Cabinet builders and data-centre technicians need somewhere to lead patch cords past the equipment on a DIN rail. Loose cords cover terminals, get pulled out, and have to be untangled at every change. They want a D-ring cable manager that mounts on the rail itself. Cords are added and removed one at a time, without unplugging them or disturbing the others.

Cords leave along the rail, across it or diagonally. The installer sets the direction by hand after mounting, and it must stay set. Work is done from the front only, without tools, often with the equipment live, so a dropped product must not bridge terminals. Rails may be level or upright. The air is dry and indoor.

The maker is a general producer of cabinet accessories. Its own shop and regular suppliers cover sheet-metal work, die casting, wire and spring forming, machining, extrusion, plastics moulding, plating and fasteners.

| Item | Target or limit |
|---|---|
| Yearly volume | 50,000 |
| Rail | EN 60715 TH35-7.5: 35 ±0.3 mm wide, flanges 1.0 mm thick, hat 27 mm wide; screw heads up to 5 mm high inside |
| Room | 50 mm along the rail and 55 mm across it, in every direction setting; 110 mm out from the panel |
| Capacity | 30 cords of 6 mm; cords down to 3 mm must stay in |
| Weight of cords | 10 N, permanent, without sliding on the rail |
| Accidental pull away from the rail | 50 N |
| Force to insert a 6 mm cord | 20 N at most |
| Direction setting | holds against 0.1 N m; turns at 0.5 N m or less |
| Mounting and release by hand | 40 N and 15 N at most |
| Mass | 30 g at most |
| Service | -10 to 60 °C; combustible material to UL 94 V-0 |

## Design

**What the cords and the rail ask for**

Thirty 6 mm cords have a section of 30 × 28.3 = 850 mm². They never lie neatly, so I want about twice that. An opening 71 mm high and 24 to 26 mm wide, narrower where the cords go in, gives about 1,700 mm² and still leaves room for a base within 110 mm of the panel.

Two loads matter. The 50 N pull is short and tries to lift the product off the rail. The 10 N of cords is permanent and, on an upright rail, acts along it at the end of a long lever. The first is a question of strength, the second of creep and grip.

**How a cord gets in**

A closed ring with a hinged gate is the obvious answer. But a gate that opens one side of a 71 mm opening swings far outside the 50 mm allowed along the rail, and lets the other cords out. I prefer a ring with a narrow gap and one springy side: a cord is pushed through and the side closes behind it.

A bent steel wire could do this, but would bridge live terminals if dropped. So the ring is plastic, and at this volume it is injection moulded. I choose flame-retardant polycarbonate for both pieces. Unfilled polyamide bends further, but loses much of its stiffness as it takes up moisture, and the springs would lose their force with it.

The ring has a stiff long arm, which crosses the top and turns down into a round bulb, and a short arm that leans in below the bulb. The gap between them is about 1.6 mm on the middle plane and about 2.1 mm toward the edges, so at rest a 3 mm cord stays in. A solid band would be about 18 cm³, or 22 g, and the foot adds about 5 g before there is any base. So the long arm is an I-section, with 2 mm flanges on a 1.4 mm web. With the gap open, the 50 N pull goes through this arm alone: 50 N × 16 mm = 800 N mm, which gives about 10 MPa.

The short arm has no web. Its two flanges act as leaf springs, 2.5 to 2.7 mm thick at the root, 1.6 to 1.7 mm where they bend least, and 2.3 mm at the tip, all on the middle plane. A 6 mm cord moves the tip by about 7.5 mm; at an estimated 1.9 N/mm that takes 14 N. With a web I estimate about 42 N, twice the limit. An 8 mm cord should still go in, with about 18 N.

**Turning, and staying put**

A friction pivot would be simplest. At a radius of 7 mm and a friction of 0.3, holding 0.1 N m needs 0.1 / (0.3 × 0.007) = 48 N of constant clamping, which plastic won't keep up. Notches need far less. Eight of them, 45° apart, cover along, across and diagonal.

Under the ring's foot is a 14 mm post in a sleeve with 0.25 mm of play. Two segments of it guide; the two between them are snap fingers, whose barbs catch under the sleeve. In the base's deck two tongues are cut free, each with a 45° conical bump at 13.5 mm radius. At rest each bump is pressed down 0.4 mm, with about 3.4 N; to leave its notch it goes down 1.0 mm, with 3.4 × 1.0 / 0.4 = 8.5 N. With friction, the 45° flank multiplies the force by 1.86. The ring therefore starts to ride out at 2 × 3.4 × 13.5 × 1.86 = 170 N mm, and jumps at 2 × 8.5 × 13.5 × 1.86 = 430 N mm.

The foot is an octagon 41.6 mm across its flats, and rides 0.15 mm over the deck so that the barbs can snap home. Its width keeps tipping loads on the barbs low: 10 N along the rail at the top of the opening gives 765 N mm / 20.8 mm = 37 N.

The sleeve ends 1 mm above the rail's face. The barbs then reach 0.6 mm into the hat and leave 5.9 mm for the 5 mm screw heads.

**Holding a rail that varies**

Two fixed hooks take the front flange and a latch takes the rear one. The seat from hook throats to rear toes is 35.5 mm, so the widest rail fits. The lips reach 2.1 mm under the flange and slope 11°, so the tilted base slides on.

A latch that simply hangs from the deck has only 8 mm of free length. Moving it 0.8 mm at 1.2 mm thickness strains it by 1.5 × 1.2 × 0.8 / 8² = 2.3%, too much for repeated use. So I start the latch further in, at the rear cross wall, run it along the deck's level and then bend it down. The extra length makes it soft enough. Its catch holds about 0.75 mm of flange, or 0.55 mm at worst on the narrowest rail. A curled tab, 12.5 mm clear of the panel, takes a fingertip, and a slot in it takes a screwdriver where fingers don't fit. A rib on the tab meets the ring's foot after 9 to 10° and limits the bend. Because the foot is a regular octagon, the rib finds a flat at the same place in all eight positions.

With the pull on the pivot's axis, half of the 50 N lands on the catch. At a root 1.2 mm thick that would give 25 N × 6.7 mm / (17 × 1.2² / 6) = 41 MPa, and perhaps 47 MPa at its edge. A cord 9 mm nearer the latch puts 50 × (17 + 9) / 34 = 38 N on the catch, and 47 × 38 / 25 = 71 MPa on that edge, over the yield of about 62 MPa. So the root is 1.5 mm thick, and the straps taper to 1.05 mm where they turn down. The edge then sees 71 × (1.2 / 1.5)² = 45 MPa, which stays under the yield at 60 °C too, about 50 MPa.

The thicker root makes the latch at most ((1.5 + 1.05) / (1.2 + 1.05))³ = 1.46 times as stiff. That raises the force on the tab from 7 to 10 N, and the force to mount from 24 to 35 N at most. On release the straps are strained most where they turn down: 10 N × 7.3 mm / (10.5 × 1.05² / 6) = 38 MPa, or about 1.6%, against the 2.3% of the plain latch.

Against sliding, a throat tight enough to grip would depend on the exact thickness of flange and moulding. Instead the throat is 1.15 mm high, and two tapered leaves press the 1.0 mm flange onto the lips, bent 0.35 mm. I estimate 19 N from the pair, so with a friction of 0.25 on the steel rail the empty base holds 2 × 19 × 0.25 = 9.5 N. Hanging cords tip the base and press it harder on the rail, which should raise this to about 16 N.

**Two moulds**

The ring's mould parts on its middle plane, so the opening and channels need no cores. One slide, pulled down from under the foot, forms the inside of the post and the notches. The band drafts 2.5° from the parting line, which also gives the cords a slightly crowned face. That line runs where cords touch, so it must stay free of flash. Pockets 1.6 mm deep thin the 4 mm foot.

The base's mould opens square to the deck and needs no slides. For that, each hook lip and leaf has a window above it and the catch has an eye between the latch's two straps, through which the steel reaches down.

Nothing is bought in. The base goes into a nest that leaves sleeve and latch free, and the ring is pressed in by its foot until both barbs click. It is then turned through its eight positions and tugged. Samples are tried on a gauge rail.

**Check against the brief**

- Rail: met on paper for 34.7 to 35.3 mm. The thicker flange of TH35-15 doesn't fit.
- Room: met. 48 of 55 mm across with the tab, about 45 of 50 mm along while the foot's corners swing past, and about 100 of 110 mm from the panel.
- Capacity: met for the 30 cords, with the opening half full. Keeping 3 mm cords in: missed under the 50 N pull. They stay in at rest, but I expect the pull to open the gap to about 4 mm, and a thin cord could slip out then. The bulb must reach down outside the short arm's tip by more than the pull lifts it; the force to insert a cord then has to be worked out again.
- Cord weight, sliding: to be tested. At the loosest tolerances, and after the leaves relax, I expect only about 11 N of hold, and on an upright rail the product's own 0.24 N adds to the cords' 10 N. If the hold falls short, the leaves must press harder.
- Cord weight, permanent: missed. I estimate local peaks of 32 MPa in the frame beside the hooks with 10 N along the rail at the ring's middle, and 37 MPa at its top; polycarbonate bears 14 to 20 MPa for years. As drawn, the full load can't hang at either height for good. The ring must also be turned so that its long arm lies under the cords, which every direction allows: near the short arm's tip, the full load would bend that arm by 10 / 1.9 = 5 mm. On a level rail the hooks belong on top, since the latch's straps are the weaker side. The frame beside the hooks must be deepened until its peak, with the load at the top, is under 11 MPa, since at 60 °C the 14 MPa shrinks at least as the yield does, to 14 × 50 / 62; 6 g are in hand for it.
- Pull of 50 N: to be tested, also at 60 °C and with the cord nearest the latch. The latch's root is the weakest place, with about 45 MPa at its edge against a yield of about 50 MPa at that temperature. If it yields, the root must be thicker still, and the forces to mount and release worked out again.
- Cord insertion: about 14 N, to be tested. The short arm has no stop, and takes a set if forced beyond about 12 mm; it needs one, which isn't in the model yet. To take a 6 mm cord out, a finger presses the short arm in by the same 7.5 mm and the cord is led out over its tip, to be tried with the ring full.
- Direction setting: 0.17 N m to start and 0.43 N m to jump, to be tested.
- Mounting and release: about 35 N at most on the ring and 10 N on the tab, to be tested.
- Mass: met as drawn, 24 g of 30 g; to be worked out again with the new bulb, stop and frame.
- Service: to be tested at -10 and 60 °C. The resin's V-0 rating must cover the latch's 1.05 mm straps.

I haven't yet drawn the new bulb, stop and frame into the model below. All three hold up its release.

design.py (build123d, millimetres) builds the pieces and their assembly, and ends with product, the parts list, where each made piece names the folder of its shop programs. Its other words: bodies: what moves as one, the first standing still; joins: how the copies of a body hold; joints: a tree, each at 0 in the pose drawn; holds_by: the pair that keeps a setting, or hand, or load; stops: copies that meet at the end of a range; followers: pushed along until they touch; order: each copy with the way it comes from, and how far; show: about six seconds of the product at work; stands: false if it is held, hung or bolted down; mounted: what a wall, door or bench holds; limbs: a latch, tab or flap that bends as part of its piece; carries: the load of its use; yearly: how many are made in a year; spec: the ratings, loads, sizes and flows of such a product; turn: leaves its place by turning; tools: tool points with their payload.

FILE: design.py
"""D-ring cable manager for a DIN rail: a ring that turns, in steps of 45 degrees, on a clip-on base."""
from math import copysign, cos, radians, sin, tan

from build123d import *


DRAFT = 0.75                                # on walls, ribs and bores
SHUT_DRAFT = 3                              # in the openings through which the mould's halves shut on each other
LEAN, SHUT_LEAN = tan(radians(DRAFT)), tan(radians(SHUT_DRAFT))
EDGE = 0.5                                  # radius on the edges that hands and cables touch
STANDING = (Align.CENTER, Align.CENTER, Align.MIN)

# Rail, EN 60715 TH35-7.5, 35 +-0.3 wide: it runs along x, its front flange lies on the lips, and walls and legs end just over it, at SEAT
RAIL_W, RAIL_T = 35, 1
SEAT = 3.5
THROAT, TOE_Y = RAIL_W / 2 + 0.15, RAIL_W / 2 + 0.35    # hooks and toes stand this far from the middle
LIP_TOP = SEAT - RAIL_T - 0.15

# Base
DECK_X, DECK_Y, DECK_T, DECK_R = 43, 44, 1.6, 4.5
DECK_TOP, DECK_EDGE = 11.5, 0.8
UNDER = DECK_TOP - DECK_T
RIB, SLOT = 1.5, 1                          # walls; the slot round each spring
FRONT_Y, CROSS_Y = -7.9, 10                 # rear faces of the two cross walls
SKIRT_R = 3.5                               # round front end of the side walls
IN_WALL = CROSS_Y - RIB / 2
WINDOW_X, WINDOW_Y = (1, 16.7), (-THROAT - (DECK_TOP - LIP_TOP) * SHUT_LEAN, FRONT_Y - 1.3)
WINDOW_R = (0.6, 2.4)                       # their outer front corner in the deck, and under it
FRAME_X, FRAME_Z = 18.6, 7.2                # the frame round the windows, and its underside
HOOK_X, HOOK_Y = (7, 14), (-21.6, -19.6)    # hook ribs; their front edge at the deck and at the foot
LIP, LIP_R, LIP_UNDER = 2.1, 0.3, 0.6       # reach of the lips under the flange; their root's radius and their underside
LIP_SLOPE = tan(radians(11))                # lets the tilted base slide freely onto the flange
SPINE_T, SPINE_Y = 2, -21                   # middle rib
LEG_Y, TOE_Z = 20.9, 1.2                    # rear legs and their toes

# Grip: once the base lies flat, two leaves press the front flange onto the lips, so that it doesn't slide
GRIP = 0.35                                 # the flange bends them this far
LEAF_X, LEAF_T = 15.2, (3.7, 3.5, 1.4)      # their reach; their thickness at root, middle and tip
LEAF_Y = (-16.6, -15.2, -12.4, -10.7)       # front edge at the root and along the lips; rear edge at the tip and at the root
PAD_W, PAD_Y, PAD_Z = 1.6, -14.2, LIP_TOP + RAIL_T - GRIP   # the ridge under each tip

# Latch: lifting its tab frees the catch, and the base tilts off the rail; a rib on the tab stops against the ring's foot
LATCH_W, LATCH_TOP, LATCH_R = 17, 10.9, 1.7
LATCH_T = (1.5, 1.05, 1.4)                  # its straps at the root, the bend and the catch
LATCH_Y = RAIL_W / 2 - 0.1                  # they press on the rail's edge
LATCH_ROOT, LATCH_BACK = CROSS_Y + 0.3, LATCH_Y + LATCH_T[2]
CATCH, CATCH_W = 0.9, 4
EYE_R = 0.6                                 # radius at the foot of each strap, beside the catch
CATCH_NOSE, CATCH_TOP = 1.5, 1.9            # the catch rises as it swings out, and still passes under the flange
RAMP = tan(radians(40))                     # lead-in
TAB_W, TAB_T = 14.4, 2                      # release tab
TAB_Y, TAB_Z = (22.4, 26), 8.5              # its ledge, with a fingertip's room over the panel behind the rail
BLADE_W, BLADE_T = 4.5, 1.2                 # slot in it for a screwdriver
STOP_W = 2                                  # rib on it that reaches in under the ring's foot

# Pivot and detent
POST_D, POST_T, PLAY = 14, 1.5, 0.25
SLEEVE_R, SLEEVE_Z, TIE_X = 8.6, 4.5, 4.8   # the sleeve ends high, so that the barbs clear the rail's screws
LIFT = 0.15                                 # room between foot and deck, so that the barbs snap home
FINGER_W, SLIT = 6, 1.2
BARB, BARB_H, LAND = 0.7, 1.6, 0.4
STEPS, DETENT_R = 8, 13.5
BUMP_D, BUMP_H = 3.4, 1.15
PRELOAD = 0.4                               # each bump stands this far into its notch, so its tongue presses
TONGUE_X, TONGUE_W = 13.4, 7.4
TONGUE_T = (2.4, 1.5)                       # at root and tip
BUMP_X, BUMP_Y = DETENT_R * cos(radians(180 / STEPS)), -DETENT_R * sin(radians(180 / STEPS))
TONGUE_ROOT, TONGUE_TIP = CROSS_Y - RIB - 0.5, FRONT_Y + SLOT
RING_Z = DECK_TOP + LIFT
POST_L = RING_Z - SLEEVE_Z                  # from the foot to the barbs' shoulders

# Ring: sizes on its middle plane, heights from the foot's underside
HEIGHT, ROOT_X, TOP_X = 84, 20.8, 19.6
BAND_ROOT, BAND_TOP, CROWN = 17, 10.6, 2.5  # width of the band; its draft from the middle plane
FLANGE, WEB, WEB_R = 2, 1.4, 0.4
OPEN_X, OPEN_Z, SILL = 12, 76.5, 5.5
CURL, HEEL_Z, ROOT_R = 5, 7.5, 1            # the inner flanges curl into lips, whose backs run into the foot at 45 degrees from HEEL_Z
BULB_X, BULB_Z, GAP = -9.3, 62.4, 1.5
SHORT_X, KNEE_Z = -13.7, 41                 # inner face of the short arm, which leans in above the knee
SHORT_T = [2.5, 1.7, 2.3, 2.3, 1.6, 2.7]    # its flanges from root to root: thickest where they bend most
TIP_Z = BULB_Z - GAP
FOOT_Y, FOOT_SIDE, FOOT_T, FOOT_SLOPE, FOOT_R = 20.8, 17.2, 4, 5, 1
CORE_R, CORE_ARC, CORE_DEPTH = (7.5, 12), 100, 1.6    # pockets under the foot

# Degrees that the springs bend: the latch to its stop, a detent out of its notch, the short arm to pass a cord of up to 8 mm
BEND = {"latch": 10, "detent": 5, "short arm": 11}
LATCH_HINGE = 13.5                          # middle of the straps' flat part
DETENTS = {"left detent": -TONGUE_X, "right detent": TONGUE_X}

# Outlines, as corners (across, up, radius)
LOOP = [(ROOT_X, -1, 0), (TOP_X, HEIGHT, 7.5), (-TOP_X, HEIGHT, 5),                                     # long arm and top
        (-TOP_X - 0.3, BULB_Z, 5.6), (BULB_X, BULB_Z, 4.6), (BULB_X, 69, 4), (-OPEN_X, 72, 2.5),        # hook and bulb
        (-OPEN_X, OPEN_Z, 2), (OPEN_X, OPEN_Z, 3.5), (OPEN_X, SILL, CURL), (SHORT_X, SILL, CURL),       # opening
        (SHORT_X, KNEE_Z, 15), (-6.9, TIP_Z, 4), (-15, TIP_Z, 4), (-19.1, 54.5, 14), (-ROOT_X, -1, 0)]  # short arm
HOOK_BACK = [(LIP - THROAT, LIP_UNDER + 0.5, 0), (LIP - THROAT, UNDER, 0)]
HOOK_RIB = [(HOOK_Y[0], UNDER, 0), (HOOK_Y[1], 0, 1.8), (1 - THROAT, 0, 0), *HOOK_BACK]
HOOK_WALL = [(HOOK_Y[1], UNDER, 0), (HOOK_Y[1] + (UNDER - LIP_TOP) * LEAN, LIP_TOP, 1.5), (-THROAT - 0.3, LIP_UNDER, 1.5),
             (LIP - THROAT - 0.7, LIP_UNDER, 0), *HOOK_BACK]
OVER_LIP = [(WINDOW_Y[0], DECK_TOP, 0), (-THROAT, LIP_TOP, LIP_R), (LIP - THROAT, LIP_TOP - LIP * LIP_SLOPE, 0),
            (LEAF_Y[1] - 0.1, SEAT, 0), (LEAF_Y[1], DECK_TOP, 0)]
FRAME_FRONT = [(0, UNDER, 0), (0, FRAME_Z, 0), (HOOK_X[0], FRAME_Z, 0), (HOOK_X[1], SEAT + 1, 0), (WINDOW_X[1], FRAME_Z, 2),
               (DECK_X / 2, FRAME_Z, 0), (DECK_X / 2, UNDER, 0)]
SPINE = [(-THROAT, UNDER, 0), (SPINE_Y, UNDER, 0), (SPINE_Y + 0.3, SEAT, 2), (-THROAT, SEAT, 0)]
LEAF_FRONT = [(WINDOW_X[0], SEAT, 0), (LEAF_X + 1, SEAT, 0), (LEAF_X, SEAT + LEAF_T[2], 0), (HOOK_X[0], SEAT + LEAF_T[1], 0),
              (WINDOW_X[0] + 0.4, SEAT + LEAF_T[0], 0.8), (WINDOW_X[0], SEAT + LEAF_T[0] + 2, 0)]
LEAF_PLAN = [(0, LEAF_Y[0], 0), (HOOK_X[0] - 4.5, LEAF_Y[0], 0), (HOOK_X[0] - 1.5, LEAF_Y[1], 6), (LEAF_X, LEAF_Y[1], 0),
             (LEAF_X, LEAF_Y[2], 0), (HOOK_X[0], LEAF_Y[3], 0), (WINDOW_X[0] + 0.3, LEAF_Y[3], 1),
             (WINDOW_X[0] + 0.3, WINDOW_Y[1], 0), (0, WINDOW_Y[1], 0)]
PAD = [(LEAF_Y[1] + 0.2, SEAT, 0), (PAD_Y - 0.2, PAD_Z, 0), (PAD_Y + 0.2, PAD_Z, 0), (LEAF_Y[2] - 0.2, SEAT, 0)]
TONGUE = [(IN_WALL, DECK_TOP, 0), (TONGUE_TIP, DECK_TOP, 0), (TONGUE_TIP, DECK_TOP - TONGUE_T[1], 0),
          (CROSS_Y - RIB, DECK_TOP - TONGUE_T[0], 1), (IN_WALL, DECK_TOP - TONGUE_T[0] - 2, 0)]
LEG = [(IN_WALL, UNDER, 0), (IN_WALL, SEAT, 0), (TOE_Y, SEAT, 0), (TOE_Y + 0.1, TOE_Z, 1.2), (LEG_Y - 0.3, TOE_Z, 1.2), (LEG_Y, UNDER, 0)]
RAMP_Z, BEND_Y = CATCH_NOSE - CATCH / RAMP, LATCH_Y - (LATCH_TOP - LATCH_T[1]) * SHUT_LEAN
LATCH_UNDER = [(IN_WALL, LATCH_TOP - LATCH_T[0] - 1.5, 0), (LATCH_ROOT, LATCH_TOP - LATCH_T[0], 1.2), (BEND_Y, LATCH_TOP - LATCH_T[1], LATCH_R),
               (LATCH_Y, RAMP_Z, 0), (LATCH_BACK - 0.2, 0, 0), (TAB_Y[0] - 0.5, 0, 2.4), (TAB_Y[0], TAB_Z, 0.6), (TAB_Y[1], TAB_Z, 0)]
LATCH_OVER = [(TAB_Y[1] - 0.1, TAB_Z + TAB_T, 0.8), (TAB_Y[0] - TAB_T, TAB_Z + TAB_T, 1.5),
              (TAB_Y[0] - TAB_T - 0.2, CATCH_TOP, 0.7), (LATCH_BACK, CATCH_TOP, 0.7),
              (BEND_Y + LATCH_T[1] - 0.1, LATCH_TOP, LATCH_R + LATCH_T[1]), (LATCH_ROOT + 0.3, LATCH_TOP, 2), (IN_WALL, DECK_TOP, 0)]
LATCH_PLAN = [(HOOK_X[1], 0, 0), (HOOK_X[1], LATCH_ROOT, 0), (LATCH_W / 2, LATCH_ROOT, 1), (LATCH_W / 2, LATCH_BACK, 0),
              (TAB_W / 2, TAB_Y[0] - TAB_T - 0.3, 0), (TAB_W / 2, TAB_Y[1] + 0.1, 3.5)]
CATCH_SIDE = [(LATCH_Y, RAMP_Z, 0), (LATCH_Y + 0.5, CATCH_TOP, 0), (LATCH_Y - CATCH, CATCH_TOP, 0), (LATCH_Y - CATCH, CATCH_NOSE, 0)]
STOP_SIDE = [(LATCH_BACK, CATCH_TOP, 0), (TAB_Y[0] - 1, CATCH_TOP, 0), (TAB_Y[0], TAB_Z + TAB_T, 0), (LATCH_BACK + 0.3, TAB_Z + TAB_T, EDGE)]


def outline(corners):
    """A face through the corners, each rounded to its radius."""
    with BuildSketch() as sketch:
        with BuildLine():
            Polyline([corner[:2] for corner in corners], close=True)
        make_face()
        for u, v, radius in corners:
            if radius:
                fillet(sketch.vertices().sort_by_distance((u, v, 0))[0], radius)
    return sketch.sketch


def inset(corners, walls):
    """The corners of an anticlockwise outline, each its wall further in."""
    moved = []
    for before, (u, v, radius), after, wall in zip(corners[-1:] + corners, corners, corners[1:] + corners[:1], walls):
        a, b = Vector(u - before[0], v - before[1]).normalized(), Vector(after[0] - u, after[1] - v).normalized()
        shift = Vector(0, 0, wall).cross(a + b) / (1 + a.dot(b))
        moved.append((u + shift.X, v + shift.Y, radius and radius - copysign(wall, a.cross(b).Z)))
    return moved


def drafted(corners, plane, depth, angle=DRAFT):
    """That outline, drawn on the plane and extruded, narrowing by the draft angle as it goes."""
    with BuildPart() as body:
        with BuildSketch(plane):
            add(outline(corners))
        extrude(amount=depth, dir=plane.z_dir)
        draft(body.faces() - body.faces().filter_by(plane), plane, angle if depth > 0 else -angle)
    return body.part


def square(u0, u1, v0, v1):
    return [(u0, v0, 0), (u1, v0, 0), (u1, v1, 0), (u0, v1, 0)]


def symmetric(half):
    """The corners of a right-hand half outline, and their mirror images."""
    return half + [(-u, v, radius) for u, v, radius in reversed(half)]


def prism(x0, x1, y0, y1, z0=UNDER, z1=SEAT, angle=DRAFT):
    """A block that has these sizes at z0 and narrows by the draft toward z1."""
    return drafted(square(x0, x1, y0, y1), Plane.XY.offset(z0), z1 - z0, angle)


def rib(x, thick, corners, z0=UNDER, z1=-1, angle=DRAFT):
    """A rib across the rail with that side outline, drafted from z0 toward z1."""
    with BuildPart() as blade:
        with BuildSketch(Plane.YZ.offset(x)):
            add(outline(corners))
        extrude(amount=thick, both=True)
        add(prism(x - thick / 2, x + thick / 2, -DECK_Y, DECK_Y, z0, z1, angle), mode=Mode.INTERSECT)
    return blade.part


def shaped(front, plan, z0, z1):
    """A body with that outline from the front, and that plan at z0, drafted toward z1."""
    with BuildPart() as body:
        with BuildSketch(Plane.XZ):
            add(outline(front))
        extrude(amount=DECK_Y)
        add(drafted(plan, Plane.XY.offset(z0), z1 - z0), mode=Mode.INTERSECT)
    return body.part


def window():
    """The room over the right-hand leaf and lip."""
    (x0, x1), (y0, y1) = WINDOW_X, WINDOW_Y
    mouth, shaft = (drafted([(x0, y0, 0), (x1, y0, radius), (x1, y1, 0), (x0, y1, 0)], Plane.XY.offset(DECK_TOP), z - DECK_TOP, SHUT_DRAFT)
                    for radius, z in zip(WINDOW_R, (UNDER, 0)))
    over_lip = rib(HOOK_X[1], 2 * (HOOK_X[1] - HOOK_X[0] + RIB), OVER_LIP, DECK_TOP, 0, SHUT_DRAFT)
    return mouth + shaft.split(Plane.XY.offset(SEAT)) + (shaft & over_lip)


def notch():
    """The room for the latch and its tab."""
    gap = SLOT + (DECK_TOP - RAMP_Z) * SHUT_LEAN
    half = [(LATCH_W / 2 + gap, LATCH_ROOT, 0), (LATCH_W / 2 + gap, LATCH_BACK + 1, 1.5),
            (TAB_W / 2 + gap, DECK_Y / 2 - 1, 1), (TAB_W / 2 + gap, TAB_Y[1] + gap, 0)]
    return drafted(symmetric(half), Plane.XY.offset(DECK_TOP), -DECK_TOP - SLOT, SHUT_DRAFT)


def eye():
    """The pointed opening between the latch's straps, down onto the catch."""
    x = CATCH_W / 2 + EYE_R + (DECK_TOP - RAMP_Z) * SHUT_LEAN
    corners = [(0, CROSS_Y, 1), *symmetric([(x, BEND_Y - 1, 4), (x, LATCH_BACK + 1.4, 0)])]
    return drafted(corners, Plane.XY.offset(DECK_TOP), CATCH_TOP - DECK_TOP, SHUT_DRAFT)


def tongue_room():
    """The opening in the deck in which the right-hand detent tongue lies."""
    return prism(TONGUE_X - TONGUE_W / 2 - SLOT, TONGUE_X + TONGUE_W / 2 + SLOT, FRONT_Y, TONGUE_ROOT, UNDER, DECK_TOP)


def bore():
    """The room for the post, with its lead-in."""
    r = (POST_D + PLAY) / 2
    with BuildPart() as room:
        with BuildSketch(Plane.XZ):
            add(outline([(0, SLEEVE_Z, 0), (r - POST_L * LEAN, SLEEVE_Z, 0), (r, DECK_TOP - 0.8, 0), (r + EDGE, DECK_TOP, 0), (0, DECK_TOP, 0)]))
        revolve(axis=Axis.Z)
    return room.part


def finger_room():
    """The slice of the post that is left as the two snap fingers, carried on past the foot."""
    return prism(-FINGER_W / 2, FINGER_W / 2, -DECK_Y, DECK_Y, 1, -POST_L - BARB_H)


def both(part):
    """That feature and its mirror image on the left."""
    return [part, part.mirror(Plane.YZ)]


def make_base():
    with BuildPart() as hook:
        # Fixed hook for the TH35 flange: a lipped wall between two ribs
        blade = rib(0, RIB, HOOK_RIB)
        rims = [edge for edge in blade.edges() if edge.bounding_box().size.X < RIB / 2 and edge.center().Z < UNDER - 1]
        with Locations([(x, 0) for x in HOOK_X]):
            add(blade.fillet(0.4, [edge for edge in rims if edge.center().Y < 0.5 - THROAT]))
        add(rib(sum(HOOK_X) / 2, HOOK_X[1] - HOOK_X[0], HOOK_WALL))
        # The frame round the window carries it
        add(shaped(FRAME_FRONT, symmetric([(FRAME_X, HOOK_Y[1], 2.5), (FRAME_X, FRONT_Y - EDGE, 0)]), UNDER, SEAT))

    with BuildPart() as leaf:
        # Grip spring: a tapered leaf on the middle rib, with a ridge that bears on the TH35 flange
        add(shaped(LEAF_FRONT, LEAF_PLAN, SEAT, UNDER))
        add(rib(LEAF_X - PAD_W / 2 - 0.1, PAD_W, PAD, SEAT))

    with BuildPart() as tongue:
        # Detent spring: a tapered tongue with a bump
        add(rib(TONGUE_X, TONGUE_W, TONGUE, DECK_TOP))
        with Locations((BUMP_X, BUMP_Y, DECK_TOP)):
            Cone(BUMP_D / 2, BUMP_D / 2 - BUMP_H, BUMP_H, align=STANDING)

    with BuildPart() as latch:
        # Two straps that carry the catch for the TH35 flange, and the curled release tab with its stop rib
        add(rib(0, 2 * LATCH_W, LATCH_UNDER + LATCH_OVER, 0, DECK_TOP))
        add(drafted(symmetric(LATCH_PLAN), Plane.XY, DECK_TOP), mode=Mode.INTERSECT)
        room = eye()
        add(room.fillet(EYE_R, room.edges().group_by(Axis.Z)[0].filter_by(Axis.Y)), mode=Mode.SUBTRACT)
        add(rib(0, CATCH_W, CATCH_SIDE, 0, SEAT))
        add(rib(0, STOP_W, STOP_SIDE, CATCH_TOP, DECK_TOP))
        add(prism(-BLADE_W / 2, BLADE_W / 2, TAB_Y[0] + 0.7, TAB_Y[0] + 0.7 + BLADE_T, TAB_Z + TAB_T, TAB_Z), mode=Mode.SUBTRACT)

    with BuildPart() as base:
        # Deck
        with BuildSketch(Plane.XY.offset(UNDER)):
            RectangleRounded(DECK_X, DECK_Y, DECK_R)
        extrude(amount=DECK_T)
        fillet(base.edges().group_by(Axis.Z)[-1], DECK_EDGE)

        # Side walls, which bear on the rail's front flange under load, and the middle rib; two cross walls
        outer, inner, end = DECK_X / 2, DECK_X / 2 - RIB, DECK_R - DECK_Y / 2
        walls = [(outer, end, 0), (outer, CROSS_Y, 1), (-outer, CROSS_Y, 1), (-outer, end, 0),
                 (-inner, end, 0), (-inner, CROSS_Y - RIB, 0), (inner, CROSS_Y - RIB, 0), (inner, end, 0)]
        add(drafted(walls, Plane.XY.offset(UNDER), SEAT - UNDER))
        fillet(base.edges().group_by(Axis.Z)[0].group_by(Axis.Y)[0], SKIRT_R)
        add(prism(-inner - RIB / 2, inner + RIB / 2, WINDOW_Y[1] - 0.6, FRONT_Y))
        add([rib(0, SPINE_T, SPINE), prism(-WINDOW_X[0] - 0.6, WINDOW_X[0] + 0.6, WINDOW_Y[0] - 0.6, WINDOW_Y[1])])

        # Sleeve for the post, tied to both cross walls
        with Locations((0, 0, SLEEVE_Z)):
            Cone(SLEEVE_R - (UNDER - SLEEVE_Z) * LEAN, SLEEVE_R, UNDER - SLEEVE_Z, align=STANDING)
        add(prism(-TIE_X, TIE_X, FRONT_Y - EDGE, IN_WALL, z1=SLEEVE_Z))
        add(bore(), mode=Mode.SUBTRACT)

        # A hook and a leaf under each window
        add(both(hook.part))
        add(both(window()), mode=Mode.SUBTRACT)
        add(both(leaf.part))

        # Detent tongues, cut free in the deck
        add(both(tongue_room()), mode=Mode.SUBTRACT)
        add(both(tongue.part))

        # Legs over the rear flange, whose toes locate the rail's edge, and the latch between them
        add(both(rib(HOOK_X[1], RIB, LEG)))
        add(notch(), mode=Mode.SUBTRACT)
        add(latch.part)
    return base.part

def make_ring():
    reach, web = BAND_ROOT / 2 + 0.5, Plane.XZ.offset(WEB / 2)
    floor = Plane((0, 0, FOOT_T), z_dir=(0, -sin(radians(FOOT_SLOPE)), cos(radians(FOOT_SLOPE))))

    # The channels follow the loop one flange further in, and leave the backs of the lips standing on the foot
    corners = inset(LOOP, [FLANGE] * (len(LOOP) - len(SHORT_T)) + SHORT_T)
    right, left = OPEN_X + FLANGE, SHORT_X - SHORT_T[0]
    corners[9:11] = [(right, HEEL_Z, CURL + FLANGE), (right - HEEL_Z + 2, 2, 0), (left + HEEL_Z - 2, 2, 0), (left, HEEL_Z, CURL + FLANGE)]
    with BuildPart() as channels:
        add(drafted(corners, Plane.XZ, reach, -DRAFT))
        split(bisect_by=floor.offset(-0.05))
        fillet([edge for edge in channels.faces().filter_by(floor).edges() if edge.bounding_box().size.Y > 1], ROOT_R)
    short, long = channels.solids().sort_by(SortBy.VOLUME)

    with BuildPart() as arms:
        # Front half of the band, crowned, and narrowing toward the top
        add(drafted(LOOP, Plane.XZ, reach, CROWN))
        face = Plane((0, -BAND_ROOT / 2, 0), z_dir=(0, HEIGHT, -(BAND_ROOT - BAND_TOP) / 2))
        split(bisect_by=face)
        # Channel in the long arm, down to the web
        channel = long.split(web)
        add(channel.fillet(WEB_R, channel.faces().sort_by(Axis.Y)[-1].edges()), mode=Mode.SUBTRACT)
        # The short arm has no web: its two flanges are leaf springs that let a cord in
        add(short, mode=Mode.SUBTRACT)
        # Between the lips only the web is left, as a low rib
        add(drafted(square(SHORT_X + CURL + 1, OPEN_X - CURL - 1, -SILL, 2 * SILL), web, reach, -DRAFT), mode=Mode.SUBTRACT)
        crest = [edge for edge in arms.edges() if abs(edge.center().Z - SILL) < 0.5 and SHORT_X + CURL + EDGE < edge.center().X < OPEN_X - CURL - EDGE
                 and edge.center().Y < -WEB / 4]
        fillet([*arms.faces().filter_by(face).edges().filter_by_position(Axis.Z, 0, HEIGHT), *crest], EDGE)
        split(bisect_by=Plane.XY)

    with BuildPart() as foot:
        # Front half of the octagonal foot: it thins toward its edge, and its ends are flush with the arms
        with BuildSketch():
            x = FOOT_Y + FOOT_SIDE / 2
            add(outline([(x, 0, 0), (-x, 0, 0), (-FOOT_SIDE / 2, -FOOT_Y, 1.5), (FOOT_SIDE / 2, -FOOT_Y, 1.5)]))
        extrude(amount=FOOT_T + 1)
        split(bisect_by=floor, keep=Keep.BOTTOM)
        flanks = [(u, v, 0) for u, v, _ in LOOP[-2:] + LOOP[:2]]
        add(drafted(flanks, Plane.XZ, FOOT_Y + 1, CROWN), mode=Mode.INTERSECT)
        fillet([edge for edge in foot.edges() if edge.bounding_box().size.Z > 2 and -FOOT_SIDE < edge.center().Y < -1], 1.5)
        fillet(foot.faces().filter_by(floor).edges().filter_by_position(Axis.Y, -FOOT_Y - 1, -1), FOOT_R)

    r, inside, neck, tip = POST_D / 2, POST_D / 2 - POST_T, POST_D / 2 - POST_L * LEAN, POST_L + BARB_H
    with BuildPart() as fingers:
        # Two snap fingers, whose barbs catch under the sleeve
        with BuildSketch(Plane.XZ):
            add(outline([(r, 0, EDGE), (r + 0.7, 0, 0), (r + 0.7, EDGE, 0), (inside, EDGE, 0), (inside + tip * LEAN, -tip, 0), (neck - 0.15, -tip, 0),
                         (neck + BARB, -POST_L - LAND, 0), (neck + BARB, -POST_L, 0), (neck, -POST_L, 0)]))
        revolve(axis=Axis.Z)
        add(finger_room(), mode=Mode.INTERSECT)

    with BuildPart() as pilots:
        # Two stiff segments of the same tube, which run in the sleeve
        with BuildSketch(Plane.XZ):
            add(outline([(r, 0, 0), (inside, 0, 0), (inside + POST_L * LEAN, -POST_L, 0), (neck, -POST_L, EDGE)]))
        revolve(axis=Axis.Z)
        add(prism(-FINGER_W / 2 - SLIT, FINGER_W / 2 + SLIT, -POST_D, POST_D, -POST_L, 0), mode=Mode.SUBTRACT)

    with BuildPart() as relief:
        # Draft under the foot, over the barbs
        with BuildSketch(Plane.YZ):
            for side in (-1, 1):
                add(outline([(side * (r + 1), 0, 0), (side * (r + 1 + FOOT_Y), 0, 0), (side * (r + 1 + FOOT_Y), FOOT_Y * LEAN, 0)]))
        extrude(amount=FINGER_W, both=True)
        add(finger_room(), mode=Mode.INTERSECT)

    with BuildPart() as ring:
        add([arms.part, foot.part])
        mirror(about=Plane.XZ)
        add([fingers.part, pilots.part])
        add(relief.part, mode=Mode.SUBTRACT)
        # Pockets core out the thick middle of the foot, inside the post and beside it
        Cone(inside - EDGE, inside - 2 * EDGE, CORE_DEPTH, align=STANDING, mode=Mode.SUBTRACT)
        for turn in (0, 180):
            with BuildSketch(Plane.XZ.rotated((0, 0, turn - CORE_ARC / 2))):
                add(outline([(CORE_R[0], 0, 0), (CORE_R[1], 0, 0), (CORE_R[1] - EDGE, CORE_DEPTH, 0), (CORE_R[0] + EDGE, CORE_DEPTH, 0)]))
            revolve(axis=Axis.Z, revolution_arc=CORE_ARC, mode=Mode.SUBTRACT)
        # Detent notches
        with PolarLocations(DETENT_R, STEPS, 180 / STEPS):
            mouth = BUMP_D / 2 - LIFT - PRELOAD
            Cone(mouth, mouth - BUMP_H, BUMP_H, align=STANDING, mode=Mode.SUBTRACT)
    return ring.part


if __name__ == "__main__":
    assembly = Compound(children=[
        Location((0, 0, 0)) * make_base(),  # Base-1
        Location((0, 0, RING_Z)) * make_ring(),  # Ring-1
    ])

product = {
    "name": "DIN rail D-ring cable manager",
    "yearly": 50000,
    "pieces": {"Base": {"folder": "base", "material": "PC V0", "finish": "black plastic"},
               "Ring": {"folder": "ring", "material": "PC V0", "finish": "black plastic"}},
    "bodies": {"base": ["Base-1"], "ring": ["Ring-1"]},
    # The snap holds the ring on the base but leaves it free to turn
    "joins": [["Ring-1", "Base-1", "snap"]],
    "joints": [{"name": "turn", "type": "hinge", "on": "base", "moves": "ring", "at": [0, 0, RING_Z], "axis": [0, 0, 1],
                "holds_by": ["right detent", "Ring-1"]}],
    "limbs": [
        # Latch and detent tongues bend along their whole length, not at a hinge
        {"name": "latch", "of": "Base-1", "at": [0, LATCH_HINGE, LATCH_TOP - LATCH_T[1] / 2], "axis": [1, 0, 0], "range": [0, BEND["latch"]],
         "box": [[-LATCH_W / 2 - 0.05, LATCH_HINGE, -1], [LATCH_W / 2 + 0.05, TAB_Y[1] + 1, DECK_TOP]]},
        *[{"name": name, "of": "Base-1", "at": [x, TONGUE_ROOT, DECK_TOP - TONGUE_T[0] / 2], "axis": [1, 0, 0], "range": [0, BEND["detent"]],
           "box": [[x - (TONGUE_W + SLOT) / 2, TONGUE_TIP - SLOT / 2, UNDER - 2], [x + (TONGUE_W + SLOT) / 2, TONGUE_ROOT, RING_Z + BUMP_H]]}
          for name, x in DETENTS.items()],
        # The short arm's two leaves bend in an S, and the long arm gives 1 as well
        {"name": "short arm", "of": "Ring-1", "at": [(SHORT_X - ROOT_X) / 2, 0, SILL + CURL], "axis": [0, 1, 0], "range": [0, BEND["short arm"]],
         "box": [[-ROOT_X - 1, -BAND_ROOT, SILL + CURL], [0, BAND_ROOT, TIP_Z + GAP / 2]]}],
    "stops": [{"joint": "latch", "at": BEND["latch"], "between": ["latch", "Ring-1"]}],
    "followers": [{"joint": name, "between": [name, "Ring-1"], "toward": -1} for name in DETENTS],
    "order": [{"put": ["Base-1"]}, {"put": ["Ring-1"], "from": [0, 0, 1], "travel": 15}],
    "show": [{"move": {"latch": BEND["latch"]}, "seconds": 0.5}, {"move": {"latch": 0}, "seconds": 0.3},
             {"move": {"turn": 45}, "seconds": 0.7}, {"move": {"turn": 90}, "seconds": 0.7}, {"move": {"turn": 180}, "seconds": 1},
             {"move": {"turn": 0}, "seconds": 1.5},
             {"move": {"short arm": BEND["short arm"]}, "seconds": 0.8}, {"move": {"short arm": 0}, "seconds": 0.5}],
    "carries": [{"on": ["Ring-1"], "newtons": 10, "way": [1, 0, 0]}],
    "stands": False, "mounted": ["Base-1"],
    "spec": {"size": [DECK_X, DECK_Y / 2 + TAB_Y[1], RING_Z + HEIGHT], "grams": 24,
             "mates": [["Base-1", "DIN rail EN 60715 TH35-7.5"]],
             "loads": [{"on": "Ring-1", "newtons": 50, "way": [0, 0, 1], "at": [0, 0, RING_Z + OPEN_Z]}],
             # With the tab lifted, the base first tilts about its hooks and slides off them, and only then comes away
             "swap": {"pull": [0, 0, 1], "grip": "Ring-1", "release": "latch", "tools": False}},
}
